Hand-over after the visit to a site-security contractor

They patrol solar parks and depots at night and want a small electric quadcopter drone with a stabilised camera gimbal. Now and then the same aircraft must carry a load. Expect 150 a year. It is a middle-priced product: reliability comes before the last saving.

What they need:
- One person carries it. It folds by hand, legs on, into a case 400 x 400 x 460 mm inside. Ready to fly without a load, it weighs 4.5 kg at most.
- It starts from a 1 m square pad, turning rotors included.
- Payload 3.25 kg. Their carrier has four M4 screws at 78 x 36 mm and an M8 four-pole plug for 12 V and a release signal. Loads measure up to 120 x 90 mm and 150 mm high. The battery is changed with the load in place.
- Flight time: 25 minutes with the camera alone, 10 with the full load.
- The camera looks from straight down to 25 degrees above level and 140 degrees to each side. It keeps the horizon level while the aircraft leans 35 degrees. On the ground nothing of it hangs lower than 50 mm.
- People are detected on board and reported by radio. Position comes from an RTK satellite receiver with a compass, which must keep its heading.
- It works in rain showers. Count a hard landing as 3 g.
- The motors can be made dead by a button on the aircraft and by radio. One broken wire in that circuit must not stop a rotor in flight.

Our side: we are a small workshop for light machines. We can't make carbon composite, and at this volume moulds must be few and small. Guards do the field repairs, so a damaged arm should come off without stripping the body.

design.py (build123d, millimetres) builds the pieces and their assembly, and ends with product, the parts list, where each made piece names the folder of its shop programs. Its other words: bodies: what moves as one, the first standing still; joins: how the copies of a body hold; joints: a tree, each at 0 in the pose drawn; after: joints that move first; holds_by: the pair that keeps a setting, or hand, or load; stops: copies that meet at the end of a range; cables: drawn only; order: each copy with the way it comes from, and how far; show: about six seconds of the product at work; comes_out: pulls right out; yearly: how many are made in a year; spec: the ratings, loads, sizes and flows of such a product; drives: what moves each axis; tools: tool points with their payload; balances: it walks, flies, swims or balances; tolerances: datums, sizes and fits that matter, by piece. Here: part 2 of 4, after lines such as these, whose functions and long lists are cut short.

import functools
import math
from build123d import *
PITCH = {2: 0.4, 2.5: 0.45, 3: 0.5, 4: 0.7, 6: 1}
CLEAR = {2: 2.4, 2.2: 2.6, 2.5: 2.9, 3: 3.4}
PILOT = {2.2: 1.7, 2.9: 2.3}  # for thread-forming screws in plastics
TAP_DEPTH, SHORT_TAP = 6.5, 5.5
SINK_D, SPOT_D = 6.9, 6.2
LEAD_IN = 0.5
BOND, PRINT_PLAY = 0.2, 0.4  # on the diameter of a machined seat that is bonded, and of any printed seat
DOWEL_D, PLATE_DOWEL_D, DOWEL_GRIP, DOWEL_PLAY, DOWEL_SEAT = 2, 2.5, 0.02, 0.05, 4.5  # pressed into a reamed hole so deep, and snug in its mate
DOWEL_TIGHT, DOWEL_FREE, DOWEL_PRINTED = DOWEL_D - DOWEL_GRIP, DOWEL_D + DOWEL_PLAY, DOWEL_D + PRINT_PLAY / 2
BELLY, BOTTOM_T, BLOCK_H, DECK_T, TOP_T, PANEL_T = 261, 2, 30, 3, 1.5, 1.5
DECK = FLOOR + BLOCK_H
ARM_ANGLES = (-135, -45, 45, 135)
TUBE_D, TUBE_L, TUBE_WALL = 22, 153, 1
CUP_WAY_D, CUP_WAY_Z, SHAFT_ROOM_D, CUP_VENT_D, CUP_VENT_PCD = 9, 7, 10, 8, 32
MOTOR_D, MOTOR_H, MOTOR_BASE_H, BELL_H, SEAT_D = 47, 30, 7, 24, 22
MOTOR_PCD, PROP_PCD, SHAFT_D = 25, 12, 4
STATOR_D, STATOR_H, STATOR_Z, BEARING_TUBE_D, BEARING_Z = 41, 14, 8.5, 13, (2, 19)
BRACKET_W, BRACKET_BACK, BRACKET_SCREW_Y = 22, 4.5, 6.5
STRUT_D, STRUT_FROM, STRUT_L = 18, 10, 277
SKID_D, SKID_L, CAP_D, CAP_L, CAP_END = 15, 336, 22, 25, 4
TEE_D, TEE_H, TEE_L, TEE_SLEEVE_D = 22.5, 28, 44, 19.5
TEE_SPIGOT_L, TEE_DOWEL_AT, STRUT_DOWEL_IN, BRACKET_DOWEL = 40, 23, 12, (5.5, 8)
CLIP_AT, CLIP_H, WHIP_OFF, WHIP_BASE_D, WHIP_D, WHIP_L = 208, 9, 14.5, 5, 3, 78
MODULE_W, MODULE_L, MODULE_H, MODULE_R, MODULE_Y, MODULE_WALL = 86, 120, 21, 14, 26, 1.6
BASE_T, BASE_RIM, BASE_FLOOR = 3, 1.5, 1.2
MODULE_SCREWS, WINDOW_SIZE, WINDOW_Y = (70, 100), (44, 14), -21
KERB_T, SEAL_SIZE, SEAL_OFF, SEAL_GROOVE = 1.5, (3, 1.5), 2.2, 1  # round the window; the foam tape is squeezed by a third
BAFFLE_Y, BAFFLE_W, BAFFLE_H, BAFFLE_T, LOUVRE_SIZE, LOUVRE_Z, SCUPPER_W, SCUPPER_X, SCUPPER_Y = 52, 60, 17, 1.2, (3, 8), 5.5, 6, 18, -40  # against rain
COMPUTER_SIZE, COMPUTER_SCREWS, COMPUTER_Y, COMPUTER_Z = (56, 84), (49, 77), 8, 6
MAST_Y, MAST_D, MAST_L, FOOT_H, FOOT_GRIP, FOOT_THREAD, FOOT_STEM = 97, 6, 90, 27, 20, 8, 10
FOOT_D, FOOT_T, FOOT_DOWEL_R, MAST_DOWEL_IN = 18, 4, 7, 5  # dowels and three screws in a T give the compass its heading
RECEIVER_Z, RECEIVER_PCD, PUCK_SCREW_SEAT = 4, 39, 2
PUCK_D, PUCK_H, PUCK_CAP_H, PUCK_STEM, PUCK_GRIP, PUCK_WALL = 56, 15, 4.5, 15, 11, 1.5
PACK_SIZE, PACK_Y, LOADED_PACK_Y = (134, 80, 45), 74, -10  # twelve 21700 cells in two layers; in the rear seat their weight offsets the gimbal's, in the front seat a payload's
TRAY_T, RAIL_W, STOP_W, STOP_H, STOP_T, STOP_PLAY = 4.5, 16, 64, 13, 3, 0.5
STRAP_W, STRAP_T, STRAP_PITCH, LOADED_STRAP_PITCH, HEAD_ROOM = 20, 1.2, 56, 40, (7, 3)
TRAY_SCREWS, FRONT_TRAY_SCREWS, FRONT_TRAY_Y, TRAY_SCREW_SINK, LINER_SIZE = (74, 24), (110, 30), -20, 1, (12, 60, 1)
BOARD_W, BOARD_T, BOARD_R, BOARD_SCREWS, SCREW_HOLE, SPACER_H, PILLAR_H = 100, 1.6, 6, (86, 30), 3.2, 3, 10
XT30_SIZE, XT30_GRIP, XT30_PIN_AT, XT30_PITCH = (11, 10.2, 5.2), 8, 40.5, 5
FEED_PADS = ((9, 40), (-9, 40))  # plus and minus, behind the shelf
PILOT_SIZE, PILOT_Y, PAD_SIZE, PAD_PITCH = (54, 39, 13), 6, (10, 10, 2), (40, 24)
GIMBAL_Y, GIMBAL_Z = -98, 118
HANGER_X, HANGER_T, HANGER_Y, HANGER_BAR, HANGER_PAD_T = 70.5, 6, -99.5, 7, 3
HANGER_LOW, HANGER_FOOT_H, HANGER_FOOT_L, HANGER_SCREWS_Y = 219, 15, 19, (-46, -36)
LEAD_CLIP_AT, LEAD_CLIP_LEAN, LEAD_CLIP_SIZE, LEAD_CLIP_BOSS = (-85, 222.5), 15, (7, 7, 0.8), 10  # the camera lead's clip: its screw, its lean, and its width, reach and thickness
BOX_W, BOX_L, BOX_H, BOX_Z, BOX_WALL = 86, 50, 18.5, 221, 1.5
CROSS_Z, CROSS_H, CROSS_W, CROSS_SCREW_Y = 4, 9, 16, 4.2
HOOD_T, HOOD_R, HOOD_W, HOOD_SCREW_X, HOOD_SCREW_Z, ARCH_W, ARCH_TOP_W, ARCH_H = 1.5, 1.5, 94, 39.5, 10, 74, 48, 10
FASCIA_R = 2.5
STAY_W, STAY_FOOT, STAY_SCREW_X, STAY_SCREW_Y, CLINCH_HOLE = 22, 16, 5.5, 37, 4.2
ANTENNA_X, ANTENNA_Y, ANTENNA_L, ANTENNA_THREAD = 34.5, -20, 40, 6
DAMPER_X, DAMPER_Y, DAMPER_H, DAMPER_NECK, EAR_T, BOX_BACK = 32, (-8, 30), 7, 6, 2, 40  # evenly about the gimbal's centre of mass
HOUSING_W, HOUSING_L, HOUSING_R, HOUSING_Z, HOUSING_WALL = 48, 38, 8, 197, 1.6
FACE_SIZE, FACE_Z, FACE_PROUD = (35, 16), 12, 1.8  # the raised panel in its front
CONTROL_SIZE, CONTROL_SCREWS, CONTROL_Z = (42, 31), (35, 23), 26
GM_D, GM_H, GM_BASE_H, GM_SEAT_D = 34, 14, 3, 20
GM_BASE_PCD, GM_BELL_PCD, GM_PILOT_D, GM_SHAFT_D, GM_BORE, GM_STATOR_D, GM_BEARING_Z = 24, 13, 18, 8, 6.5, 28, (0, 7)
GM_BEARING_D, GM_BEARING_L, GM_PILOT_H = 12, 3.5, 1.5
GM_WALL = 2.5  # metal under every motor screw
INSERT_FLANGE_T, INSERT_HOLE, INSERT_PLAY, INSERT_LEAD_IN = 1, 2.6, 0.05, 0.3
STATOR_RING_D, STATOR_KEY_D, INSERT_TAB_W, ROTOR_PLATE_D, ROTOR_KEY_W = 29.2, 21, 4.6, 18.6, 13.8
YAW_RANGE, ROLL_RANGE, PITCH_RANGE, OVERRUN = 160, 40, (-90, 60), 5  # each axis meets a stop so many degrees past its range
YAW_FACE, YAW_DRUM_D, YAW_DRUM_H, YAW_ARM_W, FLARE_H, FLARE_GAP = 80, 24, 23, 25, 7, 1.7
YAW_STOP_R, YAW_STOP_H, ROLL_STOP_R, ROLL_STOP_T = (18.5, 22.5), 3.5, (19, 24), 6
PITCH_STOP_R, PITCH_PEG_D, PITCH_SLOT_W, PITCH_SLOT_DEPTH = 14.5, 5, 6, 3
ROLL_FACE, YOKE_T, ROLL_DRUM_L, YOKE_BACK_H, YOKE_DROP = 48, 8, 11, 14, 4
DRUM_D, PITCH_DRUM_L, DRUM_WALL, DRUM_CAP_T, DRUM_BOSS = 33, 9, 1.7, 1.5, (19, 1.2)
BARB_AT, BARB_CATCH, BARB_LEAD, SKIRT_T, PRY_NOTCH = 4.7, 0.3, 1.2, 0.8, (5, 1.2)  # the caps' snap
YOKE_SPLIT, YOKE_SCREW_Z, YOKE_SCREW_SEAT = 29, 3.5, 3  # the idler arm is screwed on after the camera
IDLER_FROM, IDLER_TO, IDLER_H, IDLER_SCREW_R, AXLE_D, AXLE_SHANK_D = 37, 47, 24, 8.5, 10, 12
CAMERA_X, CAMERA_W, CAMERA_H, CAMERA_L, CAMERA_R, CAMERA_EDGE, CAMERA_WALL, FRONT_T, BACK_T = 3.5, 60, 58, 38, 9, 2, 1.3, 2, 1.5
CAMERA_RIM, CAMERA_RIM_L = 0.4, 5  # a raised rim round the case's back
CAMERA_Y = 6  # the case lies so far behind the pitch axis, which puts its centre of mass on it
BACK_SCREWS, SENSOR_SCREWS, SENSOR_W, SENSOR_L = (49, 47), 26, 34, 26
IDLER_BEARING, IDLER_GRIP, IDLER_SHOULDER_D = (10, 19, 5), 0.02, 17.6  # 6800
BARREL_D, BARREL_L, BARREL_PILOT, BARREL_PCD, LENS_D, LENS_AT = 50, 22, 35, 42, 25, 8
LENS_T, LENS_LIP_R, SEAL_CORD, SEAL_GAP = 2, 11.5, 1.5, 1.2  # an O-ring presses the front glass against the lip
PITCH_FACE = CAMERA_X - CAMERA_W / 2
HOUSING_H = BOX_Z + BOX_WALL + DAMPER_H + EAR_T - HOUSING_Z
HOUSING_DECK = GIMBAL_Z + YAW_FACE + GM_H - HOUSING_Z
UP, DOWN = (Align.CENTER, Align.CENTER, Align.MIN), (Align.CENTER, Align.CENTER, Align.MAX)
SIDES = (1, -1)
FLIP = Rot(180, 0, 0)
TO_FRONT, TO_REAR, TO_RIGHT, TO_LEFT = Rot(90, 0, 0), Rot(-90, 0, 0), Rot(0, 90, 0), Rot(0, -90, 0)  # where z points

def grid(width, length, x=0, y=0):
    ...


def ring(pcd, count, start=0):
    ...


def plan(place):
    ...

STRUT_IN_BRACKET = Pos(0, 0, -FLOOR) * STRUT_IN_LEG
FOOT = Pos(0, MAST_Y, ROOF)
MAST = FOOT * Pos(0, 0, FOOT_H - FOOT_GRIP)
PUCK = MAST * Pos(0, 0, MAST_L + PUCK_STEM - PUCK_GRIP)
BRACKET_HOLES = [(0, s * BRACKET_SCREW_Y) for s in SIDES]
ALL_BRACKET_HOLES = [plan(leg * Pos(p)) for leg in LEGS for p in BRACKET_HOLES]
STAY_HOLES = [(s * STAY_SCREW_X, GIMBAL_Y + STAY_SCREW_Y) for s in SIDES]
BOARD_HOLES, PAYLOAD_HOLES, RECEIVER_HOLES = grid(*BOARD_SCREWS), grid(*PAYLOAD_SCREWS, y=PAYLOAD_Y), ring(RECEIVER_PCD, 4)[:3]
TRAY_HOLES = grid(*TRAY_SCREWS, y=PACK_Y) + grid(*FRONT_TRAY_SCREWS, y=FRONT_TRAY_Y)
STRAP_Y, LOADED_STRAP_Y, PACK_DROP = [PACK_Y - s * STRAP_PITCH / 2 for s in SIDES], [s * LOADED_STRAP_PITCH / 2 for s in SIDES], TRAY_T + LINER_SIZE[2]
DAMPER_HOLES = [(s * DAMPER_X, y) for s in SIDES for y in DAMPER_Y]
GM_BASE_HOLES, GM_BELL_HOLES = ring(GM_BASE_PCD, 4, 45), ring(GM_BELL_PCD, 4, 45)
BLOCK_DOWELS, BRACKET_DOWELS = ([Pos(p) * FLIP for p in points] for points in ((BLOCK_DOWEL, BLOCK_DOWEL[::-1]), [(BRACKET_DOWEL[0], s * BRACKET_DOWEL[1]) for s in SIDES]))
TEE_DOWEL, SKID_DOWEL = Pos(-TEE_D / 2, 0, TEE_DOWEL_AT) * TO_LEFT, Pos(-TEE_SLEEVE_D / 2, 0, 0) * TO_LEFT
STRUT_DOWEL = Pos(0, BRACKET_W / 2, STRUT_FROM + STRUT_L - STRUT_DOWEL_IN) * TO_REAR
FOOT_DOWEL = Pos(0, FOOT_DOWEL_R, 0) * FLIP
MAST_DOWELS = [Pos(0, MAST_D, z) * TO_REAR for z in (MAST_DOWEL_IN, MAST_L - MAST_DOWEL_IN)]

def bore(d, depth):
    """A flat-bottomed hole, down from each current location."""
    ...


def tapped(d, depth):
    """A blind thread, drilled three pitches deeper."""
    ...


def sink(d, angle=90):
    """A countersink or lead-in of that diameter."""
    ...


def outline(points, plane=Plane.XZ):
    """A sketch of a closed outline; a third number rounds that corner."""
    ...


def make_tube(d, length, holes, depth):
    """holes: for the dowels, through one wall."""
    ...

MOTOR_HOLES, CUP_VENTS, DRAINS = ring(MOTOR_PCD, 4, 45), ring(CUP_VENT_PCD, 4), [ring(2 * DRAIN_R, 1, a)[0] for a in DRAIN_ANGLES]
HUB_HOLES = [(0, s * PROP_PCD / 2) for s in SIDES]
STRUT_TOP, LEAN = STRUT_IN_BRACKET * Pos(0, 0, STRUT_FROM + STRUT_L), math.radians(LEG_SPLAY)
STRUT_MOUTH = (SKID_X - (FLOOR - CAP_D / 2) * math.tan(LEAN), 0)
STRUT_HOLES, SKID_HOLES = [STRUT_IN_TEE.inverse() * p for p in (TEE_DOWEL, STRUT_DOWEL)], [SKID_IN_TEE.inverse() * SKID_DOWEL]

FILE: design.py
def make_leg_bracket():
    with BuildPart() as bracket:
        with BuildSketch(Plane(STRUT_TOP * Pos(0, 0, BLOCK_H / 2))):
            with Locations((-BLOCK_H / 2, 0)):
                SlotCenterToCenter(BLOCK_H, BRACKET_W)
        extrude(amount=-2 * BLOCK_H)
        with BuildSketch(), Locations((-BRACKET_BACK, 0)):
            Rectangle(2 * BLOCK_H, 2 * BRACKET_W, align=(Align.MIN, Align.CENTER))
        extrude(amount=BLOCK_H, mode=Mode.INTERSECT)
        fillet(bracket.edges().filter_by(Axis.Z), 2)
        with Locations(STRUT_TOP):
            bore(STRUT_D + BOND, 2 * BLOCK_H)
        for z in (0, 3 * LEAD_IN):  # the lead-in
            with BuildSketch(Plane.XY.offset(z)), Locations(STRUT_MOUTH):
                Ellipse((STRUT_D + BOND) / 2 / math.cos(LEAN) + LEAD_IN - z, (STRUT_D + BOND) / 2 + LEAD_IN - z)
        loft(mode=Mode.SUBTRACT)
        with Locations(*BRACKET_DOWELS):
            bore(PLATE_DOWEL_D - DOWEL_GRIP, DOWEL_SEAT)
        with Locations(STRUT_IN_BRACKET * STRUT_DOWEL):
            bore(DOWEL_TIGHT, DOWEL_SEAT)
        with Locations(*[Pos(x, y, BLOCK_H) for x, y in BRACKET_HOLES], *[Pos(p) * FLIP for p in BRACKET_HOLES]):
            tapped(3, TAP_DEPTH)
    return bracket.part


def make_strut():
    return make_tube(STRUT_D, STRUT_L, STRUT_HOLES, STRUT_D / 2)


def make_skid():
    return make_tube(SKID_D, SKID_L, SKID_HOLES, SKID_D / 2)


TEE_DOWEL_DEPTH = 6.5


def make_tee():
    """The strut is bonded between the socket and a spigot inside it."""
    spigot, top = (STRUT_D - 2 * TUBE_WALL - PRINT_PLAY) / 2, STRUT_FROM + TEE_SPIGOT_L
    with BuildPart() as tee:
        for z, wide, long, r in ((0, TEE_SLEEVE_D - 0.6, TEE_L - 6, 5), (STRUT_FROM - 1, TEE_D, TEE_D + 7, 9.5), (TEE_H - 4, TEE_D, TEE_D + 0.4, TEE_D / 2 - 0.2)):
            with BuildSketch(Plane.XY.offset(z)):
                RectangleRounded(wide, long, r)
        loft()
        Cylinder(TEE_SLEEVE_D / 2, TEE_L, rotation=(90, 0, 0))
        with Locations((0, 0, TEE_H - 4)):
            Cylinder(TEE_D / 2 - 0.2, 4, align=UP)
        with Locations((0, 0, TEE_H)):
            bore(STRUT_D + PRINT_PLAY, TEE_H - STRUT_FROM)
            sink(STRUT_D + PRINT_PLAY + 0.6)
        revolve(outline([(0, STRUT_FROM), (spigot, STRUT_FROM), (spigot, top - 1), (spigot - 1, top), (spigot - 2, top), (2, TEE_H + 4), (0, TEE_H + 4)]))
        with Locations(*[Pos(0, s * TEE_L / 2, 0) * Rot(-90 * s, 0, 0) for s in SIDES]):
            bore(SKID_D + PRINT_PLAY, TEE_L)
            sink(SKID_D + 1.2)
        with Locations(TEE_DOWEL * Pos(0, 0, 1), SKID_DOWEL * Pos(0, 0, 1)):
            bore(DOWEL_PRINTED, TEE_DOWEL_DEPTH + 1)
    return tee.part


CAP_GRIP = 0.6  # the rubber is stretched 4% on the skid


def make_skid_cap():
    inner = (SKID_D - CAP_GRIP) / 2
    with BuildPart() as cap:
        revolve(outline([(0, 0), (CAP_D / 2, 0, 2), (CAP_D / 2, CAP_L - 10, 12), (SKID_D / 2 + 1.1, CAP_L), (SKID_D / 2 + 0.3, CAP_L), (inner, CAP_L - 1.5), (inner, CAP_END), (0, CAP_END)]))
    return cap.part


def make_antenna_clip():
    with BuildPart() as clip:
        with BuildSketch() as sketch:
            Circle(STRUT_D / 2 + 1.3)
            with Locations((-WHIP_OFF / 2, 0)):
                SlotCenterToCenter(WHIP_OFF, WHIP_BASE_D + 3.4)
            fillet(sketch.vertices().filter_by(lambda v: -WHIP_OFF + 1 < v.X < 0), 2)
        extrude(amount=CLIP_H)
        with Locations((0, 0, CLIP_H)):
            bore(STRUT_D + PRINT_PLAY, CLIP_H)
            sink(STRUT_D + PRINT_PLAY + 0.6)
        with Locations((-WHIP_OFF, 0, CLIP_H)):
            bore(WHIP_BASE_D + PRINT_PLAY, CLIP_H)
    return clip.part


# ---------------------------------------------------------------- Computer module, mast and puck


def round_window(off):
    """The outline of the module's cable window, so much further out."""
    with BuildSketch() as window, Locations((0, WINDOW_Y - MODULE_Y)):
        RectangleRounded(WINDOW_SIZE[0] + 2 * off, WINDOW_SIZE[1] + 2 * off, 4 + off)
    return window.sketch


def make_module_base():
    inner = MODULE_WALL + 0.2
    rear, lip, seal_w = MODULE_L / 2 - inner - 0.2, BASE_T + 1.5, SEAL_SIZE[0]
    with BuildPart() as base:
        with BuildSketch():
            RectangleRounded(MODULE_W + 2 * BASE_RIM, MODULE_L + 2 * BASE_RIM, MODULE_R + BASE_RIM)
        extrude(amount=BASE_T)
        chamfer(base.edges().group_by(Axis.Z)[-1], 0.8)
        with BuildSketch(Plane.XY.offset(BASE_T)):  # a lip that locates the cover
            RectangleRounded(MODULE_W - 2 * inner - 0.4, 2 * rear, MODULE_R - inner)
        extrude(amount=lip - BASE_T)
        with BuildSketch(Plane.XY.offset(BASE_FLOOR)):
            RectangleRounded(MODULE_W - 2 * inner - 2.8, MODULE_L - 2 * inner - 2.8, MODULE_R - inner - 1.2)
        extrude(amount=BASE_T + 2, mode=Mode.SUBTRACT)
        with Locations(*grid(*MODULE_SCREWS)):
            Cylinder(4.2, BASE_T, align=UP)
        with Locations(*grid(*COMPUTER_SCREWS, y=COMPUTER_Y)):
            Cylinder(2.8, COMPUTER_Z, align=UP)
        with BuildSketch(), Locations((0, rear - 1)):  # the air climbs over this baffle to the louvres; what rain they let in stays in the gutter behind it
            Rectangle(BAFFLE_W, rear - 1 - BAFFLE_Y, align=(Align.CENTER, Align.MAX))
            Rectangle(BAFFLE_W - 2 * BAFFLE_T, rear - 1 - BAFFLE_Y - BAFFLE_T, align=(Align.CENTER, Align.MAX), mode=Mode.SUBTRACT)
        extrude(amount=BAFFLE_H)
        with Locations(*[(s * SCUPPER_X, MODULE_L / 2, BASE_FLOOR) for s in SIDES], *[Pos(s * MODULE_W / 2, SCUPPER_Y, BASE_FLOOR) * Rot(0, 0, 90) for s in SIDES]):
            Box(SCUPPER_W, 8, BASE_T - BASE_FLOOR, align=UP, mode=Mode.SUBTRACT)  # gutter and floor drain onto the top plate
        extrude(round_window(SEAL_OFF + seal_w + 1.2), BASE_FLOOR + SEAL_GROOVE)
        extrude(round_window(KERB_T), lip)  # a kerb keeps the floor's water from the window
        extrude(round_window(SEAL_OFF + seal_w + 0.2) - round_window(SEAL_OFF - 0.2), SEAL_GROOVE, mode=Mode.SUBTRACT)
        with BuildSketch():
            add(round_window(0))
            with Locations(*grid(*MODULE_SCREWS)):
                Circle(CLEAR[3] / 2)
            with Locations(*grid(*COMPUTER_SCREWS, y=COMPUTER_Y)):
                Circle(PILOT[2.2] / 2)
        extrude(amount=COMPUTER_Z, mode=Mode.SUBTRACT)
    return base.part


def make_module_cover():
    with BuildPart() as cover:
        for wall, mode in ((0, Mode.ADD), (MODULE_WALL, Mode.SUBTRACT)):
            with BuildPart(mode=mode) as shell:
                with BuildSketch():
                    RectangleRounded(MODULE_W - 2 * wall, MODULE_L - 2 * wall, MODULE_R - wall)
                extrude(amount=MODULE_H - 1.2 * wall, taper=4)
                fillet(shell.edges().group_by(Axis.Z)[-1], 3.5 - wall)
        with BuildSketch(Plane.XY.offset(MODULE_H)):
            RectangleRounded(MODULE_W - 22, MODULE_L - 40, 8)  # the emblem's field
        extrude(amount=-0.5, mode=Mode.SUBTRACT)
        with Locations(*grid(*MODULE_SCREWS)):
            Cylinder(3.2, MODULE_H - 1.5, align=UP)
            with Locations(FLIP):
                bore(PILOT[2.9], 11)
        with BuildSketch(Plane.XZ.offset(-MODULE_L / 2)), Locations((0, LOUVRE_Z)), GridLocations(LOUVRE_SIZE[0] + 2, 0, 11, 1):
            SlotOverall(*LOUVRE_SIZE[::-1], rotation=90)  # the fan's outlet, well below the baffle's top
        extrude(amount=5, mode=Mode.SUBTRACT)
    return cover.part


FOOT_PROFILE = [(FOOT_THREAD / 2 - 0.6, -FOOT_STEM), (FOOT_THREAD / 2, -FOOT_STEM + 0.6), (FOOT_THREAD / 2, -TOP_T), (FOOT_THREAD / 2 - 0.7, -TOP_T), (FOOT_THREAD / 2 - 0.7, 0),
                (FOOT_D / 2, 0), (FOOT_D / 2, FOOT_T), (5.5, FOOT_T), (5.5, 15), (4.2, 17), (4.2, FOOT_H - 0.4), (3.8, FOOT_H)]
FOOT_PIN, PUCK_PIN = (place.inverse() * MAST * p for place, p in zip((FOOT, PUCK), MAST_DOWELS))


def make_mast_foot():
    seat, way = (MAST_D + BOND) / 2, MAST_D / 2 - TUBE_WALL
    with BuildPart() as foot:
        revolve(outline([*FOOT_PROFILE, (seat, FOOT_H), (seat, FOOT_H - FOOT_GRIP), (way, FOOT_H - FOOT_GRIP), (way, -FOOT_STEM)]))
        with Locations(FOOT_DOWEL, FOOT_PIN):
            bore(DOWEL_TIGHT, FOOT_T)
    return foot.part


def make_mast():
    return make_tube(MAST_D, MAST_L, MAST_DOWELS, MAST_D)


def make_puck_base():
    r, top, seat, way = PUCK_D / 2, PUCK_H - PUCK_CAP_H, (MAST_D + PRINT_PLAY) / 2, MAST_D / 2 - TUBE_WALL
    with BuildPart() as base:
        revolve(outline([(seat, -PUCK_STEM), (seat + 0.9, -PUCK_STEM), (seat + 1.1, 0, 6), (r, 0, 5), (r, top), (r - PUCK_WALL, top), (r - PUCK_WALL, PUCK_WALL, 3.5),
                         (way, PUCK_WALL), (way, PUCK_GRIP - PUCK_STEM), (seat, PUCK_GRIP - PUCK_STEM)]))
        with Locations(PUCK_PIN):
            Cylinder(2.4, MAST_D - seat, align=DOWN)
            bore(DOWEL_PRINTED, MAST_D)
        with Locations(*RECEIVER_HOLES):
            Cylinder(3.4, RECEIVER_Z, align=UP)
            with Locations(FLIP):
                bore(CLEAR[2.2], RECEIVER_Z)
                bore(4.6, PUCK_SCREW_SEAT)
    return base.part


def make_puck_cap():
    r, lip = PUCK_D / 2, (PUCK_D - PRINT_PLAY) / 2 - PUCK_WALL
    with BuildPart() as cap:
        revolve(outline([(0, PUCK_CAP_H), (r, PUCK_CAP_H, 3.5), (r, 0.5), (r - 0.5, 0), (lip, 0), (lip, -2), (lip - 0.4, -2.5), (lip - 1.3, -2.5), (lip - 1.3, PUCK_CAP_H - PUCK_WALL, 1.5), (0, PUCK_CAP_H - PUCK_WALL)]))
        with Locations(*[Pos(x, y, RECEIVER_Z + BOARD_T + PUCK_CAP_H - PUCK_H) * FLIP for x, y in RECEIVER_HOLES]):  # the screws clamp the receiver under these
            Cylinder(2.6, PUCK_H - PUCK_WALL - RECEIVER_Z - BOARD_T, align=DOWN)
            bore(PILOT[2.2], 7)
    return cap.part


def make_battery_tray():
    """Two seats for the pack, with a stop between them; the straps are moved with it."""
    reach = PACK_SIZE[1] / 2 + STOP_PLAY + STOP_T / 2
    front, lanes = LOADED_PACK_Y - reach, [(0, y) for y in STRAP_Y + LOADED_STRAP_Y]
    stops = [(0, PACK_Y + s * reach, STOP_W) for s in SIDES] + [(s * FRONT_TRAY_SCREWS[0] / 2, front, RAIL_W - 4) for s in SIDES]
    with BuildPart() as tray:
        with BuildSketch():
            with Locations(*lanes):
                RectangleRounded(PACK_SIZE[0], STRAP_W + 4, 3)
            with Locations((0, PACK_Y)), GridLocations(TRAY_SCREWS[0], 0, 2, 1):
                Rectangle(RAIL_W, STRAP_PITCH)
            with Locations((0, front - STOP_T / 2)), GridLocations(FRONT_TRAY_SCREWS[0], 0, 2, 1):
                RectangleRounded(RAIL_W, STRAP_Y[0] - front, 2, align=(Align.CENTER, Align.MIN))
            with Locations(*[stop[:2] for stop in stops[:2]]):
                Rectangle(STOP_W, STOP_T + 2)
            with Locations(*lanes), GridLocations(30, 0, 2, 1):
                RectangleRounded(22, STRAP_W - 6, 3, mode=Mode.SUBTRACT)
        extrude(amount=-TRAY_T)
        for x, y, width in stops:
            half = [(STOP_T / 2, 0), (STOP_T / 2, 2 - STOP_H), (STOP_T / 2 - 1, -STOP_H)]
            extrude(outline([(y + a, z) for a, z in half] + [(y - a, z) for a, z in half[::-1]], Plane.YZ.offset(x)), width / 2, both=True)
        for ys, depth in ((STRAP_Y, STRAP_T + 0.3), (LOADED_STRAP_Y, HEAD_ROOM[1])):  # the front seat's lanes pass under screw heads
            with Locations(*[(0, y, 0) for y in ys]):
                Box(PACK_SIZE[0], STRAP_W + 1, depth, align=DOWN, mode=Mode.SUBTRACT)
        with Locations(*ALL_BRACKET_HOLES):
            bore(HEAD_ROOM[0], TRAY_T)
        with Locations(*[Pos(x, y, -TRAY_T) * FLIP for x, y in TRAY_HOLES]):
            bore(CLEAR[3], TRAY_T)
            bore(SINK_D, TRAY_SCREW_SINK)  # keeps the heads off the pack
            with Locations((0, 0, -TRAY_SCREW_SINK)):
                sink(SINK_D)
    return tray.part


def make_shelf():  # carries the flight controller above the power board
    with BuildPart() as shelf:
        with BuildSketch() as sketch:
            with Locations((0, PILOT_Y)):
                Rectangle(*PILOT_SIZE[:2])
            with GridLocations(0, BOARD_SCREWS[1], 1, 2):
                SlotCenterToCenter(BOARD_SCREWS[0], 10)
            fillet(sketch.vertices().filter_by(lambda v: abs(v.X) < PILOT_SIZE[0] / 2 + 1), 2)
            with Locations(*BOARD_HOLES):
                Circle(CLEAR[3] / 2, mode=Mode.SUBTRACT)
        extrude(amount=PANEL_T)
    return shelf.part


def make_power_board():
    with BuildPart() as board:
        with BuildSketch() as sketch:
            RegularPolygon(BOARD_W / 2, 8, major_radius=False, rotation=22.5)
            fillet(sketch.vertices(), BOARD_R)
            with Locations(*BOARD_HOLES):
                Circle(SCREW_HOLE / 2, mode=Mode.SUBTRACT)
            with Locations(*FEED_PADS):
                Circle(2.2, mode=Mode.SUBTRACT)
            with PolarLocations(XT30_PIN_AT, 4, ARM_ANGLES[0]), GridLocations(0, XT30_PITCH, 1, 2):
                Circle(0.95, mode=Mode.SUBTRACT)
        extrude(amount=BOARD_T)
    return board.part


# ---------------------------------------------------------------- Gimbal mount

CROSS_END = HANGER_X - HANGER_T / 2
CROSS_SCREWS = [(GIMBAL_Y + s * CROSS_SCREW_Y, BOX_Z + CROSS_Z + CROSS_H / 2) for s in SIDES]
HANGER_TAPS = [Pos(0, HANGER_Y, DECK), *[Pos(0, y, BELLY) for y in HANGER_SCREWS_Y]]
HANGER_BORES = [Pos(HANGER_T / 2, y, z) * TO_RIGHT for y, z in CROSS_SCREWS]
LEAD_CLIP_TAP = Pos(-HANGER_T / 2, *LEAD_CLIP_AT) * TO_LEFT


def hanger_foot():
    with Locations((GIMBAL_Y, HANGER_LOW + HANGER_FOOT_H / 2)):
        RectangleRounded(HANGER_FOOT_L, HANGER_FOOT_H, 3)

def make_hanger():
    """Its plane is y and z of the aircraft; it serves on both sides."""
    front, back, knee = HANGER_Y - HANGER_BAR / 2, HANGER_Y + HANGER_BAR / 2, HANGER_LOW + HANGER_FOOT_H
    first, last = HANGER_SCREWS_Y[0] - 5, HANGER_SCREWS_Y[1] + 4
    with BuildPart() as hanger:
        with BuildSketch(Plane.YZ):
            add(outline([(front, DECK), (front, knee - 8), (GIMBAL_Y + 4, knee - 8), (first + 2, BELLY - 10.5, 4), (last, BELLY - 10.5, 3), (last, BELLY), (first, BELLY),
                         (first, BELLY - 3.5, 2.5), (back, knee - 1.5, 2.5), (back, DECK)], Plane.XY))
            hanger_foot()
            with Locations(LEAD_CLIP_AT):
                Circle(LEAD_CLIP_BOSS / 2)
        extrude(amount=HANGER_T / 2, both=True)
        with Locations(LEAD_CLIP_TAP):
            bore(3, HANGER_T)
        with Locations(*HANGER_BORES):
            bore(CLEAR[3], HANGER_T)
        with Locations(*HANGER_TAPS):
            tapped(3, TAP_DEPTH)
    return hanger.part


def make_hanger_pad():
    with BuildPart() as pad:
        with BuildSketch(Plane.YZ):
            hanger_foot()
            with Locations(*CROSS_SCREWS):
                Circle(CLEAR[3] / 2, mode=Mode.SUBTRACT)
        extrude(amount=HANGER_PAD_T / 2, both=True)
    return pad.part


BOX_PAD = 6
ANTENNA_HOLES = [(s * ANTENNA_X, ANTENNA_Y) for s in SIDES]
HOOD_SCREWS = [Pos(s * HOOD_SCREW_X, -BOX_L / 2, HOOD_SCREW_Z) * TO_FRONT for s in SIDES]
CROSS_TAPS = [Pos(s * CROSS_END, y - GIMBAL_Y, z - BOX_Z) * Rot(0, 90 * s, 0) for s in SIDES for y, z in CROSS_SCREWS]


def make_mount_box():
    x, y, pad = BOX_W / 2 - BOX_WALL, BOX_L / 2 - BOX_WALL, BOX_PAD
    with BuildPart() as box:
        with BuildSketch():
            RectangleRounded(BOX_W, BOX_L, 2)
        extrude(amount=BOX_H)
        with BuildSketch():  # a low apron carries the rear dampers, and the leads enter over it
            RectangleRounded(BOX_W, BOX_BACK, 2, align=(Align.CENTER, Align.MIN))
        extrude(amount=CROSS_Z + CROSS_H)
        for s in SIDES:
            flank = [(x, 22), (BOX_W / 2, 22), (BOX_W / 2, 17, 6), (BOX_W / 2 + 9, CROSS_W / 2, 10), (CROSS_END, CROSS_W / 2)]
            arm = flank + [(p[0], -p[1], *p[2:]) for p in flank[::-1]]
            extrude(outline([(s * p[0], *p[1:]) for p in arm], Plane.XY.offset(CROSS_Z)), CROSS_H, dir=(0, 0, 1))
        for depth, (edge, reach) in ((BOX_H - pad, (HOOD_SCREW_X - 3.5, -y + 7)), (BOX_H - BOX_WALL, (ANTENNA_X - 5.5, ANTENNA_Y + 5))):
            half = [(edge, -y, 3.2), (edge, reach, 1.5), (x, reach, 3.2), (x, BOX_BACK - BOX_WALL, 3.2)]
            extrude(outline(half + [(-a, b, r) for a, b, r in half[::-1]], Plane.XY.offset(BOX_H)), depth, dir=(0, 0, -1), mode=Mode.SUBTRACT)
        with Locations((0, -BOX_L / 2, BOX_H)):
            Box(BOX_W, 2 * (HOOD_R + 0.1), 2 * (HOOD_R + 0.1), mode=Mode.SUBTRACT)  # clears the hood's bend
        with BuildSketch():
            RectangleRounded(HOUSING_W + 3, HOUSING_L + 5, HOUSING_R)
            with Locations(*DAMPER_HOLES):
                Circle(DAMPER_NECK / 2)
        extrude(amount=pad, mode=Mode.SUBTRACT)
        with Locations(*[Pos(p) * FLIP for p in ANTENNA_HOLES]):
            tapped(ANTENNA_THREAD, pad + 2 * PITCH[ANTENNA_THREAD])
        with Locations(*HOOD_SCREWS):
            tapped(3, SHORT_TAP)
        with Locations(*CROSS_TAPS):
            tapped(3, TAP_DEPTH)
    return box.part


STAY_Y = BOX_L / 2 + HOOD_R


def make_mount_hood():
    """One bent sheet: the fascia, the box's lid, and a stay up to the belly."""
    front, top, r, t = -BOX_L / 2, BELLY - BOX_Z, HOOD_R, HOOD_T
    side = [(front, 1), (front, BOX_H, r), (STAY_Y + t, BOX_H, r + t), (STAY_Y + t, top - t, r), (STAY_Y + STAY_FOOT, top - t), (STAY_Y + STAY_FOOT, top),
            (STAY_Y, top, r + t), (STAY_Y, BOX_H + t, r), (front - t, BOX_H + t, r + t), (front - t, 1)]
    with BuildPart() as hood:
        extrude(outline(side, Plane.YZ), HOOD_W / 2, both=True)
        fillet(hood.edges().filter_by(Axis.Y).group_by(Axis.Z)[0], FASCIA_R)
        with BuildSketch(Plane.XY.offset(BOX_H - r)):
            Rectangle(HOOD_W + 2, 3 * BOX_L)
            with Locations((0, BOX_L / 2)):
                Rectangle(BOX_W, 2 * BOX_L, align=(Align.CENTER, Align.MAX), mode=Mode.SUBTRACT)
            Rectangle(STAY_W, 3 * BOX_L, mode=Mode.SUBTRACT)
        extrude(amount=top, mode=Mode.SUBTRACT)
        extrude(outline([(-ARCH_W / 2 - 1, 0), (-ARCH_TOP_W / 2 - 4, ARCH_H, 14), (ARCH_TOP_W / 2 + 4, ARCH_H, 14), (ARCH_W / 2 + 1, 0)]), BOX_L, dir=(0, -1, 0), mode=Mode.SUBTRACT)
        with Locations(*[s * Pos(0, 0, t) for s in HOOD_SCREWS]):
            bore(CLEAR[3], t)
        with Locations(*[(x, y - GIMBAL_Y, top) for x, y in STAY_HOLES]):
            bore(CLINCH_HOLE, t)
    return hood.part


# ---------------------------------------------------------------- Gimbal


def stator_key(plane, play):
    with BuildSketch(plane) as key:
        Circle((STATOR_KEY_D + play) / 2)
        for angle in (45, -45):
            SlotCenterToCenter(GM_BASE_PCD, INSERT_TAB_W + play, rotation=angle)
        fillet(key.vertices().filter_by(lambda v: math.hypot(v.X, v.Y) < STATOR_KEY_D / 2 + 1 and abs(v.Y) > 1), 2 - play / 2)
    return key.sketch


def rotor_key(plane, play):
    with BuildSketch(plane) as key:
        RectangleRounded(ROTOR_KEY_W + play, ROTOR_KEY_W + play, (INSERT_TAB_W + play) / 2)
    return key.sketch


def make_insert(key, d, holes, pilot):
    """Bonded into a nylon link. Its key reaches through the wall to the motor, so the screws clamp metal only; the wall lies between its flange and the motor."""
    with BuildPart() as insert:
        extrude(key(Plane.XY, 0), GM_WALL - INSERT_FLANGE_T)
        with Locations((0, 0, GM_WALL)):
            Cylinder(d / 2, INSERT_FLANGE_T, align=DOWN)
            bore(pilot + INSERT_PLAY, GM_WALL)
            with Locations(*holes):
                bore(INSERT_HOLE, GM_WALL)
        with Locations(FLIP):
            sink(pilot + INSERT_PLAY + 2 * INSERT_LEAD_IN)
    return insert.part


def make_stator_ring():
    return make_insert(stator_key, STATOR_RING_D, GM_BASE_HOLES, GM_PILOT_D)


def make_rotor_plate():
    return make_insert(rotor_key, ROTOR_PLATE_D, GM_BELL_HOLES, GM_SHAFT_D)


def insert_seat(place, key, d):
    """For a stator ring or rotor plate; the place's z points away from the motor's face."""
    extrude(key(Plane(place), PRINT_PLAY), GM_WALL, dir=Plane(place).z_dir, mode=Mode.SUBTRACT)
    with Locations(place * Pos(0, 0, GM_WALL)):
        bore(d + PRINT_PLAY, INSERT_FLANGE_T)


def drum_room(d, depth):
    """The hollow of a drum, down from its open end, with the groove that its cap snaps into and a notch to prise it off."""
    bore(d - 2 * DRUM_WALL, depth)
    sink(d - 2 * DRUM_WALL + 0.8)
    with Locations((0, 0, -BARB_AT)):
        bore(d - 2 * DRUM_WALL + 2 * BARB_CATCH + 0.2, BARB_CATCH + BARB_LEAD)
    with Locations((DRUM_WALL / 2 - d / 2, 0, 0)):
        Box(2 * DRUM_WALL, *PRY_NOTCH, align=DOWN, mode=Mode.SUBTRACT)


def yaw_stop(plane, inner):
    """The housing's peg or the arm's lug, down from the plane; between them they fill the angle that the yaw leaves."""
    angle = 180 - YAW_RANGE - OVERRUN
    section = [(inner, 0), (YAW_STOP_R[1], 0), (YAW_STOP_R[1], -YAW_STOP_H), (inner, -YAW_STOP_H)]
    revolve(outline(section, Plane(plane * Rot(90, 0, 0) * Rot(0, -angle / 2, 0))), revolution_arc=angle)


def make_yaw_housing():
    with BuildPart() as housing:
        with BuildSketch():
            RectangleRounded(HOUSING_W, HOUSING_L, HOUSING_R)
        extrude(amount=HOUSING_H)
        fillet(housing.edges().group_by(Axis.Z)[0], 1)
        with BuildSketch(Plane.XZ.offset(HOUSING_L / 2 - 3)), Locations((0, FACE_Z)):
            RectangleRounded(*FACE_SIZE, 3)
        extrude(amount=3 + FACE_PROUD)
        fillet(housing.edges().group_by(Axis.Y)[0], FACE_PROUD - 0.3)
        with BuildSketch(Plane.XY.offset(HOUSING_H)), Locations((0, sum(DAMPER_Y) / 2)):
            RectangleRounded(2 * DAMPER_X + 11, DAMPER_Y[1] - DAMPER_Y[0] + 11, 5)
        extrude(amount=-EAR_T)
        with BuildSketch(Plane.XY.offset(HOUSING_DECK + GM_WALL)):
            RectangleRounded(HOUSING_W - 2 * HOUSING_WALL, HOUSING_L - 2 * HOUSING_WALL, HOUSING_R - HOUSING_WALL)
        extrude(amount=HOUSING_H, mode=Mode.SUBTRACT)
        with Locations(*[(x, y, HOUSING_DECK) for x, y in grid(*CONTROL_SCREWS)]):
            Cylinder(2.8, CONTROL_Z - HOUSING_DECK, align=UP)
            with Locations((0, 0, CONTROL_Z - HOUSING_DECK)):
                bore(PILOT[2.2], 7)
        with Locations((0, 0, HOUSING_DECK)):
            bore(GM_D + 1.2, HOUSING_DECK)
        insert_seat(Pos(0, 0, HOUSING_DECK), stator_key, STATOR_RING_D)
        with Locations(*[(x, y, HOUSING_H) for x, y in DAMPER_HOLES]):
            bore(DAMPER_NECK, EAR_T)
        yaw_stop(Rot(0, 0, 180), YAW_STOP_R[0])
    return housing.part


ROLL_BASE = ROLL_FACE + GM_H
ROLL_END = ROLL_BASE + ROLL_DRUM_L
YAW_LOW, YOKE_EAR = YAW_FACE - YAW_DRUM_H, ROLL_FACE - YOKE_T / 2


def make_yaw_arm():
    spine = [(5, YAW_FACE - 5), (34, 58, 30), (ROLL_END, 28, 14), (ROLL_END, 4), (ROLL_BASE, 4), (ROLL_BASE, 23, 5), (20, 52, 20), (5, YAW_LOW + 1)]
    channel = [(6, YAW_FACE - 8.5), (33, 56, 28), (ROLL_END - 1.7, 27, 12), (ROLL_END - 1.7, 8), (ROLL_BASE + GM_WALL, 8), (ROLL_BASE + GM_WALL, 23.5, 6), (21, 53.7, 20), (6, YAW_LOW + 4.5)]
    with BuildPart() as arm:
        extrude(outline(spine, Plane.YZ), YAW_ARM_W / 2 - 1, both=True)
        fillet(arm.edges().filter_by(lambda e: abs(e.center().X) > 1 and 6 < e.center().Y and e.center().Z > 5), 2.5)
        with Locations((0, 0, YAW_FACE)):
            Cylinder(YAW_DRUM_D / 2, YAW_DRUM_H, align=DOWN)
        with Locations(Pos(0, ROLL_BASE, 0) * TO_REAR):
            Cylinder(DRUM_D / 2, ROLL_DRUM_L, align=UP)
        flare = YAW_FACE - FLARE_GAP
        revolve(outline([(0, flare), (GM_D / 2, flare), (GM_D / 2, flare - 2), (YAW_DRUM_D / 2, flare - FLARE_H), (0, flare - FLARE_H)]))
        yaw_stop(Pos(0, 0, flare), YAW_DRUM_D / 2)
        rib = [(YOKE_EAR, ROLL_STOP_R[0]), (ROLL_BASE + 1, ROLL_STOP_R[0]), (ROLL_BASE + 1, 24), (YOKE_EAR, 36.5)]  # the yoke's ears stop on it
        extrude(outline(rib, Plane.YZ), ROLL_STOP_T / 2, both=True)
        extrude(outline(channel, Plane.YZ), YAW_ARM_W / 2 - 4, both=True, mode=Mode.SUBTRACT)
        with Locations(Pos(0, 0, YAW_LOW) * FLIP):
            drum_room(YAW_DRUM_D, YAW_DRUM_H - GM_WALL)
            Cylinder(YAW_DRUM_D / 2 + 0.3, 5, align=UP, mode=Mode.SUBTRACT)
        with Locations(Pos(0, ROLL_END, 0) * TO_REAR * Rot(0, 0, -90)):
            drum_room(DRUM_D, ROLL_DRUM_L - GM_WALL)
        insert_seat(Pos(0, 0, YAW_FACE) * FLIP, rotor_key, ROTOR_PLATE_D)
        insert_seat(Pos(0, ROLL_BASE, 0) * TO_REAR, stator_key, STATOR_RING_D)
    return arm.part


PITCH_BASE = PITCH_FACE - GM_H
PITCH_END = PITCH_BASE - PITCH_DRUM_L
YOKE_IN = ROLL_FACE - YOKE_T
YOKE_WAY, YOKE_WAY_SIZE = [(-6, YOKE_EAR, -YOKE_DROP), (PITCH_BASE - PITCH_DRUM_L / 2, YOKE_EAR, -YOKE_DROP), (PITCH_BASE - PITCH_DRUM_L / 2, 8, 0.5)], (7.5, 5)
YOKE_SCREWS = [Pos(YOKE_SPLIT + YOKE_SCREW_SEAT, YOKE_IN + YOKE_T / 2, s * YOKE_SCREW_Z - YOKE_DROP) * TO_RIGHT for s in SIDES]
YOKE_KEY = Pos(YOKE_SPLIT, YOKE_IN + YOKE_T / 2, -YOKE_DROP)


@functools.cache
def yoke_band():
    u = [(PITCH_END, 0), (PITCH_END, ROLL_FACE, 21), (IDLER_TO, ROLL_FACE, 13), (IDLER_TO, -IDLER_H / 2), (IDLER_FROM, -IDLER_H / 2), (IDLER_FROM, YOKE_IN, 3), (PITCH_BASE, YOKE_IN, 12), (PITCH_BASE, 0)]
    upper, lower = ([(-IDLER_H / 2, s * IDLER_H / 2, 5), (10, s * IDLER_H / 2, 14), (YOKE_IN - 4, s * YOKE_BACK_H / 2 - YOKE_DROP, 14), (ROLL_FACE + 1, s * YOKE_BACK_H / 2 - YOKE_DROP)] for s in SIDES)
    with BuildPart() as yoke:
        extrude(outline(u, Plane.XY), IDLER_H / 2 + 1, both=True)
        extrude(outline(upper + lower[::-1], Plane.YZ), CAMERA_W, both=True, mode=Mode.INTERSECT)
    return yoke.part


def make_yoke():
    with BuildPart() as yoke:
        add(yoke_band())
        split(bisect_by=Plane.YZ.offset(YOKE_SPLIT), keep=Keep.BOTTOM)
        with Locations(YOKE_KEY):
            Box(4, 4, 2.4)
        with Locations(*YOKE_SCREWS):
            bore(PILOT[2.2], YOKE_SCREW_SEAT + 8)
        with Locations(Pos(PITCH_BASE, 0, 0) * TO_LEFT):
            Cylinder(DRUM_D / 2, PITCH_DRUM_L, align=UP)
        with Locations(Pos(0, ROLL_FACE, 0) * TO_FRONT):
            Cylinder(GM_SEAT_D / 2 + 2, YOKE_T, align=UP)
        for s in SIDES:  # ears that stop the roll
            face = [plan(Rot(0, 0, -ROLL_RANGE - OVERRUN) * Pos(ROLL_STOP_T / 2, r)) for r in (8, ROLL_STOP_R[1])]
            extrude(outline([(s * x, z) for x, z in (*face, (YOKE_SPLIT - 2, 0), (face[0][0], 0))], Plane.XZ.offset(-ROLL_FACE)), YOKE_T / 2, dir=(0, -1, 0))
        with BuildLine() as way:  # the leads of the pitch motor and the camera's inertial sensor
            FilletPolyline(*YOKE_WAY, radius=16)
        with BuildSketch(Plane(way.line @ 0, x_dir=(way.line % 0).cross(way.line % 1), z_dir=way.line % 0)):
            SlotOverall(*YOKE_WAY_SIZE)
        sweep(path=way.line, mode=Mode.SUBTRACT)
        with Locations(Pos(0, YOKE_IN, 0) * TO_FRONT):
            bore(ROTOR_PLATE_D + PRINT_PLAY, YOKE_T - GM_WALL)
        insert_seat(Pos(0, ROLL_FACE, 0) * TO_FRONT, rotor_key, ROTOR_PLATE_D)
        with Locations(Pos(PITCH_END, 0, 0) * TO_LEFT):
            drum_room(DRUM_D, PITCH_DRUM_L - GM_WALL)
        insert_seat(Pos(PITCH_BASE, 0, 0) * TO_LEFT, stator_key, STATOR_RING_D)
    return yoke.part


def make_idler_arm():
    with BuildPart() as arm:
        add(yoke_band())
        split(bisect_by=Plane.YZ.offset(YOKE_SPLIT), keep=Keep.TOP)
        with Locations(Pos(IDLER_FROM, 0, 0) * TO_LEFT):
            Cylinder(IDLER_H / 2 - 1.5, IDLER_FROM - CAMERA_X - CAMERA_W / 2 - 0.8, align=UP)
        with Locations(Pos(IDLER_FROM, PITCH_STOP_R, 0) * TO_LEFT):  # the peg that stops the pitch
            Cylinder(PITCH_PEG_D / 2, IDLER_FROM - CAMERA_X - CAMERA_W / 2 + PITCH_SLOT_DEPTH - 0.6, align=UP)
        with Locations(YOKE_KEY):
            Box(4 + 2 * PRINT_PLAY, 4 + PRINT_PLAY, 2.4 + PRINT_PLAY, mode=Mode.SUBTRACT)
        with Locations(*YOKE_SCREWS):
            bore(CLEAR[2.2], YOKE_SCREW_SEAT)
            Cylinder(2.35, IDLER_TO, align=UP, mode=Mode.SUBTRACT)
        with Locations(Pos(IDLER_TO, 0, 0) * TO_RIGHT):
            bore(AXLE_SHANK_D + PRINT_PLAY, 14)
            sink(AXLE_SHANK_D + 1.2)
            with GridLocations(0, 2 * IDLER_SCREW_R, 1, 2):
                bore(PILOT[2.2], 7)
    return arm.part


def make_snap_cap(d, boss=None):
    """A round-edged cap whose eight fingers snap into a drum; their 45 degree ramps let it be prised off. Screw heads and leads lie in the slits."""
    seat = d / 2 - DRUM_WALL
    r, crest, skirt = seat - PRINT_PLAY / 2, BARB_AT + BARB_CATCH, BARB_AT + BARB_CATCH + BARB_LEAD
    with BuildPart() as cap:
        revolve(outline([(0, DRUM_CAP_T), (d / 2, DRUM_CAP_T, 1.2), (d / 2, 0), (r, 0), (r, PRINT_PLAY / 2 - BARB_AT), (seat + BARB_CATCH, -crest), (seat + BARB_CATCH, -crest - 0.2),
                         (r - 0.1, -skirt), (r - SKIRT_T, -skirt), (r - SKIRT_T, 0), (0, 0)]))
        with PolarLocations(r, 8):
            Box(4, 0.16 * d, skirt, align=DOWN, mode=Mode.SUBTRACT)
        if boss:
            with Locations((0, 0, DRUM_CAP_T)):
                Cone(boss[0] / 2, boss[0] / 2 - boss[1] / 2, boss[1], align=UP)
    return cap.part


def make_drum_cap():
    return make_snap_cap(DRUM_D, DRUM_BOSS)


def make_yaw_cap():
    return make_snap_cap(YAW_DRUM_D)


AXLE_SHANK_L = IDLER_TO - CAMERA_X - CAMERA_W / 2
AXLE_END, AXLE_BORE, AXLE_FLANGE_T = -AXLE_SHANK_L - IDLER_BEARING[2], 7.5, 1.5
AXLE_R = (AXLE_D - 0.04) / 2  # slides into the 6800's ring, with retaining compound
AXLE_PROFILE = [(AXLE_R - LEAD_IN, AXLE_END), (AXLE_R, AXLE_END + LEAD_IN), (AXLE_R, -AXLE_SHANK_L), (AXLE_SHANK_D / 2, -AXLE_SHANK_L), (AXLE_SHANK_D / 2, 0),
                (IDLER_H / 2 - 0.5, 0), (IDLER_H / 2 - 0.5, AXLE_FLANGE_T - 0.5), (IDLER_H / 2 - 1, AXLE_FLANGE_T)]


def make_idler_axle():
    with BuildPart() as axle:
        revolve(outline([*AXLE_PROFILE, (AXLE_BORE / 2, AXLE_FLANGE_T), (AXLE_BORE / 2, AXLE_END)]))
        with Locations((0, 0, AXLE_FLANGE_T)), GridLocations(0, 2 * IDLER_SCREW_R, 1, 2):
            bore(CLEAR[2.2], AXLE_FLANGE_T)
    return axle.part


CASE_FRONT, CASE_BACK, BACK_TAP_DEPTH = -CAMERA_L / 2, CAMERA_L / 2 - BACK_T, 5.5
BARREL_HOLES = ring(BARREL_PCD, 4, 45)
PITCH_SLOT_PAST = OVERRUN - math.degrees((PITCH_SLOT_W - PITCH_PEG_D) / 2 / PITCH_STOP_R)
PITCH_SLOT = (PITCH_RANGE[0] - PITCH_SLOT_PAST, PITCH_RANGE[1] + PITCH_SLOT_PAST)  # from and to, about the pitch axis


def camera_rim():
    RectangleRounded(CAMERA_W + 2 * CAMERA_RIM, CAMERA_H + 2 * CAMERA_RIM, CAMERA_R + CAMERA_RIM)


def make_camera_case():
    top, left, right, corner = CAMERA_H / 2 - CAMERA_WALL, GM_WALL - CAMERA_W / 2, CAMERA_W / 2 - IDLER_BEARING[2] - 1, sum(BACK_SCREWS) / 2 - 3.6
    half = [(x, z, 5.5) for x, z in ((right, corner - right), (corner - top, top), (top - corner, top), (left, corner + left))]
    with BuildPart() as case:
        with BuildSketch(Plane.XZ.offset(-CASE_BACK)):
            RectangleRounded(CAMERA_W, CAMERA_H, CAMERA_R)
        extrude(amount=CASE_BACK - CASE_FRONT)
        fillet(case.edges().group_by(Axis.Y)[0], CAMERA_EDGE)
        with BuildSketch(Plane.XZ.offset(-CASE_BACK)):
            camera_rim()
        extrude(amount=CAMERA_RIM_L - BACK_T)
        extrude(outline(half + [(x, -z, r) for x, z, r in half[::-1]], Plane.XZ.offset(-CASE_BACK)), CASE_BACK - CASE_FRONT - FRONT_T, dir=(0, -1, 0), mode=Mode.SUBTRACT)
        with Locations(Pos(0, CASE_FRONT, 0) * TO_FRONT):
            bore(BARREL_PILOT + 0.1, FRONT_T)
            with Locations(*BARREL_HOLES):
                bore(CLEAR[2.2], FRONT_T)
        with Locations(Pos(-CAMERA_W / 2, -CAMERA_Y, 0) * TO_LEFT):
            bore(GM_SHAFT_D + 0.1, GM_WALL)
            with Locations(*GM_BELL_HOLES):
                bore(INSERT_HOLE, GM_WALL)
        with Locations(Pos(CAMERA_W / 2, -CAMERA_Y, 0) * TO_RIGHT):
            bore(IDLER_BEARING[1] - IDLER_GRIP, IDLER_BEARING[2])
            bore(IDLER_SHOULDER_D, IDLER_BEARING[2] + 1)
            sink(IDLER_BEARING[1] + 0.6)
        with BuildSketch(Plane.YZ.offset(CAMERA_W / 2)):
            with BuildLine(mode=Mode.PRIVATE) as arc:
                CenterArc((-CAMERA_Y, 0), PITCH_STOP_R, PITCH_SLOT[0], PITCH_SLOT[1] - PITCH_SLOT[0])
            SlotArc(arc.line.edge(), PITCH_SLOT_W)
        extrude(amount=-PITCH_SLOT_DEPTH, mode=Mode.SUBTRACT)
        with Locations(*[Pos(x, CASE_BACK, z) * TO_REAR for x, z in grid(*BACK_SCREWS)]):
            tapped(2, BACK_TAP_DEPTH)
    return case.part


def make_camera_back():
    with BuildPart() as back:
        with BuildSketch():
            camera_rim()
            with Locations(*grid(*BACK_SCREWS), *grid(SENSOR_SCREWS, SENSOR_SCREWS)):
                Circle(CLEAR[2] / 2, mode=Mode.SUBTRACT)
        extrude(amount=BACK_T)
    return back.part


BARREL_OUTSIDE = [(BARREL_D / 2 + 1, 0), (BARREL_D / 2 + 1, 6), (BARREL_D / 2 + 0.4, 6.6), (BARREL_D / 2 + 0.4, 12), (BARREL_D / 2 - 0.2, 12.6), (BARREL_D / 2 - 0.2, BARREL_L - 1), (BARREL_D / 2 - 1.2, BARREL_L)]
BARREL_HOOD = [(22, BARREL_L), (21.5, BARREL_L - 1.5), (20, BARREL_L - 1.5), (16.5, BARREL_L - 3.5), (16.5, BARREL_L - 5.5), (15, BARREL_L - 5.5), (14.5, BARREL_L - 8.5), (13.5, BARREL_L - 8.5),
               (LENS_LIP_R, BARREL_L - 10.5), (LENS_LIP_R, LENS_AT + LENS_T)]
BARREL_ROOM = [(LENS_D / 2 + 0.1, LENS_AT + LENS_T), (LENS_D / 2 + 0.1, LENS_AT - 1.6), (LENS_D / 2 + 0.5, LENS_AT - 2), (15.5, LENS_AT - 2), (15.5, -FRONT_T)]
BARREL_SPIGOT = [(BARREL_PILOT / 2 - LEAD_IN, -FRONT_T), (BARREL_PILOT / 2, LEAD_IN - FRONT_T), (BARREL_PILOT / 2, 0)]


def make_lens_barrel():
    with BuildPart() as barrel:
        revolve(outline([*BARREL_OUTSIDE, *BARREL_HOOD, *BARREL_ROOM, *BARREL_SPIGOT]))
        with Locations(*[Pos(p) * FLIP for p in BARREL_HOLES]):
            bore(PILOT[2.2], 6)
    return barrel.part


# ---------------------------------------------------------------- Bought units


def make_motor_base():
    r = MOTOR_D / 2
    with BuildPart() as base:
        revolve(outline([(4.5, 0), (r - 1.2, 0), (r - 1.2, 1.2), (r, 1.7), (r, 3.4), (r - 0.7, 3.7), (r - 0.7, 4.3), (r, 4.6), (r, MOTOR_BASE_H - 0.5), (r - 0.5, MOTOR_BASE_H), (r - 1.5, MOTOR_BASE_H),
                         (r - 1.5, 4.5), (BEARING_TUBE_D / 2 + 1, 4.5), (BEARING_TUBE_D / 2 + 1, STATOR_Z), (BEARING_TUBE_D / 2, STATOR_Z), (BEARING_TUBE_D / 2, BEARING_Z[1] + 4), (4.5, BEARING_Z[1] + 4),
                         (4.5, BEARING_Z[1]), (3.7, BEARING_Z[1]), (3.7, BEARING_Z[0] + 4), (4.5, BEARING_Z[0] + 4)]))
        with Locations(*[(x, y, 4.5) for x, y in MOTOR_HOLES]):
            bore(3, 4.5)
        with Locations(*[(x, y, 4.5) for x, y in CUP_VENTS]):
            bore(CUP_VENT_D, 4.5)
    return base.part


def make_stator(d, height, hole, overhang):
    """Twelve wound teeth on a ring."""
    r = d / 2
    with BuildPart() as stator:
        with BuildSketch():
            Circle(r)
            Circle(r - 1, mode=Mode.SUBTRACT)
            with PolarLocations(r, 12, 15):
                Rectangle(4, d / 25, mode=Mode.SUBTRACT)
            Circle(0.56 * r)
            Circle(hole / 2, mode=Mode.SUBTRACT)
        extrude(amount=height)
        with Locations((0, 0, height / 2)), PolarLocations(0.74 * r, 12):
            Box(0.43 * r, 0.26 * r, height + 2 * overhang)
    return stator.part


def make_motor_stator():
    return make_stator(STATOR_D, STATOR_H, BEARING_TUBE_D, 1)


def make_motor_bell():
    r, low, inner = MOTOR_D / 2 - 0.2, MOTOR_BASE_H + 0.6, STATOR_D / 2 + 1.8
    with BuildPart() as bell:
        revolve(outline([(0, 0.5), (SHAFT_D / 2, 0.5), (SHAFT_D / 2, BEARING_Z[1] + 4), (2.8, BEARING_Z[1] + 4), (2.8, BELL_H + 0.5), (SEAT_D / 2, BELL_H + 0.5), (inner - 3, BELL_H + 0.5), (inner, BELL_H - 1),
                         (inner, low), (r, low), (r, BELL_H - 3.6), (r - 0.5, BELL_H - 3.3), (r - 0.5, BELL_H - 2.8), (r + 0.2, BELL_H - 2.4), (r + 0.2, BELL_H - 0.6), (r - 0.8, BELL_H + 0.4), (r - 2, BELL_H + 1),
                         (SEAT_D / 2 + 1, MOTOR_H - 1), (SEAT_D / 2, MOTOR_H), (SHAFT_D / 2, MOTOR_H), (SHAFT_D / 2, MOTOR_H + 3.6), (SHAFT_D / 2 - 0.4, MOTOR_H + 4), (0, MOTOR_H + 4)]))
        with BuildSketch(Plane.XY.offset(BELL_H - 1)), PolarLocations(17, 12, 15):
            Trapezoid(7.6, 7.4, 78, rotation=90)  # vents
        extrude(amount=MOTOR_H - BELL_H + 1, mode=Mode.SUBTRACT)
        with Locations((0, 0, STATOR_Z)), PolarLocations(STATOR_D / 2 + 1.1, 14):
            Box(1.6, 7, STATOR_H, align=UP)  # magnets
        with Locations(*[(x, y, MOTOR_H) for x, y in HUB_HOLES]):
            bore(3, MOTOR_H - BELL_H - 0.5)
    return bell.part


def make_ring(inside, outside, height):
    with BuildPart() as part:
        with BuildSketch():
            Circle(outside / 2)
            Circle(inside / 2, mode=Mode.SUBTRACT)
        extrude(amount=height)
    return part.part


GM_TOP, GM_TUBE_D = GM_BEARING_Z[1] + GM_BEARING_L, GM_BEARING_D + 2.4


def make_gimbal_motor_base():
    seat, tube, low = GM_BEARING_D / 2, GM_TUBE_D / 2, GM_BEARING_Z[0] + GM_BEARING_L
    with BuildPart() as base:
        revolve(outline([(seat, -1), (GM_PILOT_D / 2, -1), (GM_PILOT_D / 2, 0), (GM_D / 2 - 0.9, 0), (GM_D / 2 - 0.9, GM_BASE_H), (tube, GM_BASE_H), (tube, GM_TOP), (seat, GM_TOP),
                         (seat, GM_BEARING_Z[1]), (seat - 0.6, GM_BEARING_Z[1]), (seat - 0.6, low), (seat, low)]))
        with Locations(*[(x, y, GM_BASE_H) for x, y in GM_BASE_HOLES]):
            bore(2.5, GM_BASE_H)
    return base.part


def make_gimbal_motor_stator():
    return make_stator(GM_STATOR_D, 5, GM_TUBE_D, 0.8)


def make_gimbal_motor_bell():
    r, shaft, collar, top = GM_D / 2, GM_SHAFT_D / 2, GM_SHAFT_D / 2 + 0.6, GM_TOP
    with BuildPart() as bell:
        revolve(outline([(GM_BORE / 2, -4.5), (shaft + 1.2, -4.5), (shaft + 1.2, -2.7), (collar, -2.7), (collar, GM_BEARING_Z[0]), (shaft, GM_BEARING_Z[0]), (shaft, top), (collar, top), (collar, top + 0.5), (r - 1.3, top + 0.5), (r - 1.3, GM_BASE_H + 0.5),
                         (r - 0.4, GM_BASE_H + 0.5), (r, GM_BASE_H + 0.9), (r, GM_H - 1.8), (r - 0.8, GM_H - 1), (GM_SEAT_D / 2, GM_H - 1), (GM_SEAT_D / 2, GM_H), (shaft, GM_H), (shaft, GM_H + GM_PILOT_H), (GM_BORE / 2, GM_H + GM_PILOT_H)]))
        with Locations((0, 0, GM_BASE_H + 1.5)), PolarLocations(GM_STATOR_D / 2 + 1.1, 14):
            Box(1.6, 5, 5, align=UP)  # magnets
        with Locations(*[(x, y, GM_H) for x, y in GM_BELL_HOLES]):
            bore(2.5, 3)
    return bell.part


def make_gimbal_encoder():
    with BuildPart() as board:
        with BuildSketch():
            Circle(GM_PILOT_D / 2 - 0.3)
            Circle(GM_SHAFT_D / 2 + 1.4, mode=Mode.SUBTRACT)
        extrude(amount=-1)
        with Locations((0, 0, -1)), PolarLocations(7, 4):
            Box(2.4, 4, 1.5, align=DOWN)  # Hall sensors and the plug
    return board.part


def make_cased_unit(size, sockets=0):
    """An electronic unit in its case, with a row of keyed sockets in each side."""
    with BuildPart() as unit:
        with BuildSketch():
            RectangleRounded(*size[:2], 2)
        extrude(amount=size[2])
        chamfer(unit.edges().group_by(Axis.Z)[-1], 0.6)
        if sockets:
            pitch, wide = size[0] / (sockets + 0.5), size[0] / (sockets + 3)
            with Locations((0, 0, size[2] / 2)):
                with GridLocations(pitch, size[1], sockets, 2):
                    Box(wide, 1, 4, mode=Mode.SUBTRACT)
                with GridLocations(size[0], pitch, 2, sockets - 1):
                    Box(1, wide, 4, mode=Mode.SUBTRACT)
    return unit.part


def make_board_unit(size, screws, chips):
    """A bought board with its larger parts: x, y, and the part's three sizes."""
    with BuildPart() as unit:
        with BuildSketch():
            RectangleRounded(*size, 3)
            with Locations(*grid(*screws)):
                Circle(CLEAR[2.2] / 2, mode=Mode.SUBTRACT)
        extrude(amount=BOARD_T)
        for x, y, *box in chips:
            with Locations((x, y, BOARD_T)):
                Box(*box, align=UP)
    return unit.part


def make_computer():
    with BuildPart() as computer:
        add(make_board_unit(COMPUTER_SIZE, COMPUTER_SCREWS, [(0, 6, 42, 58, 4), (0, -36, 36, 7, 4)]))
        with Locations((0, 18, BOARD_T + 4)), GridLocations(4, 0, 11, 1):
            Box(1.2, 34, 7, align=UP)  # fins
        with Locations((0, -11, BOARD_T + 4)):
            Cylinder(12, 7, align=UP)  # blower
    return computer.part


def make_gimbal_board():
    return make_board_unit(CONTROL_SIZE, CONTROL_SCREWS, [(0, 0, 10, 10, 1.6), (-10, -6, 5, 5, 1), (0, -10, 5, 5, 1), (10, -6, 5, 5, 1), (0, 12, 20, 5, 4)])


def make_receiver():
    with BuildPart() as receiver:
        Cylinder(23, BOARD_T, align=UP)
        with Locations(*[(x, y, BOARD_T) for x, y in RECEIVER_HOLES]):
            bore(CLEAR[2.2], BOARD_T)
        with Locations((0, 0, BOARD_T)):
            Box(30, 30, 6, align=UP)  # ceramic patch
    return receiver.part
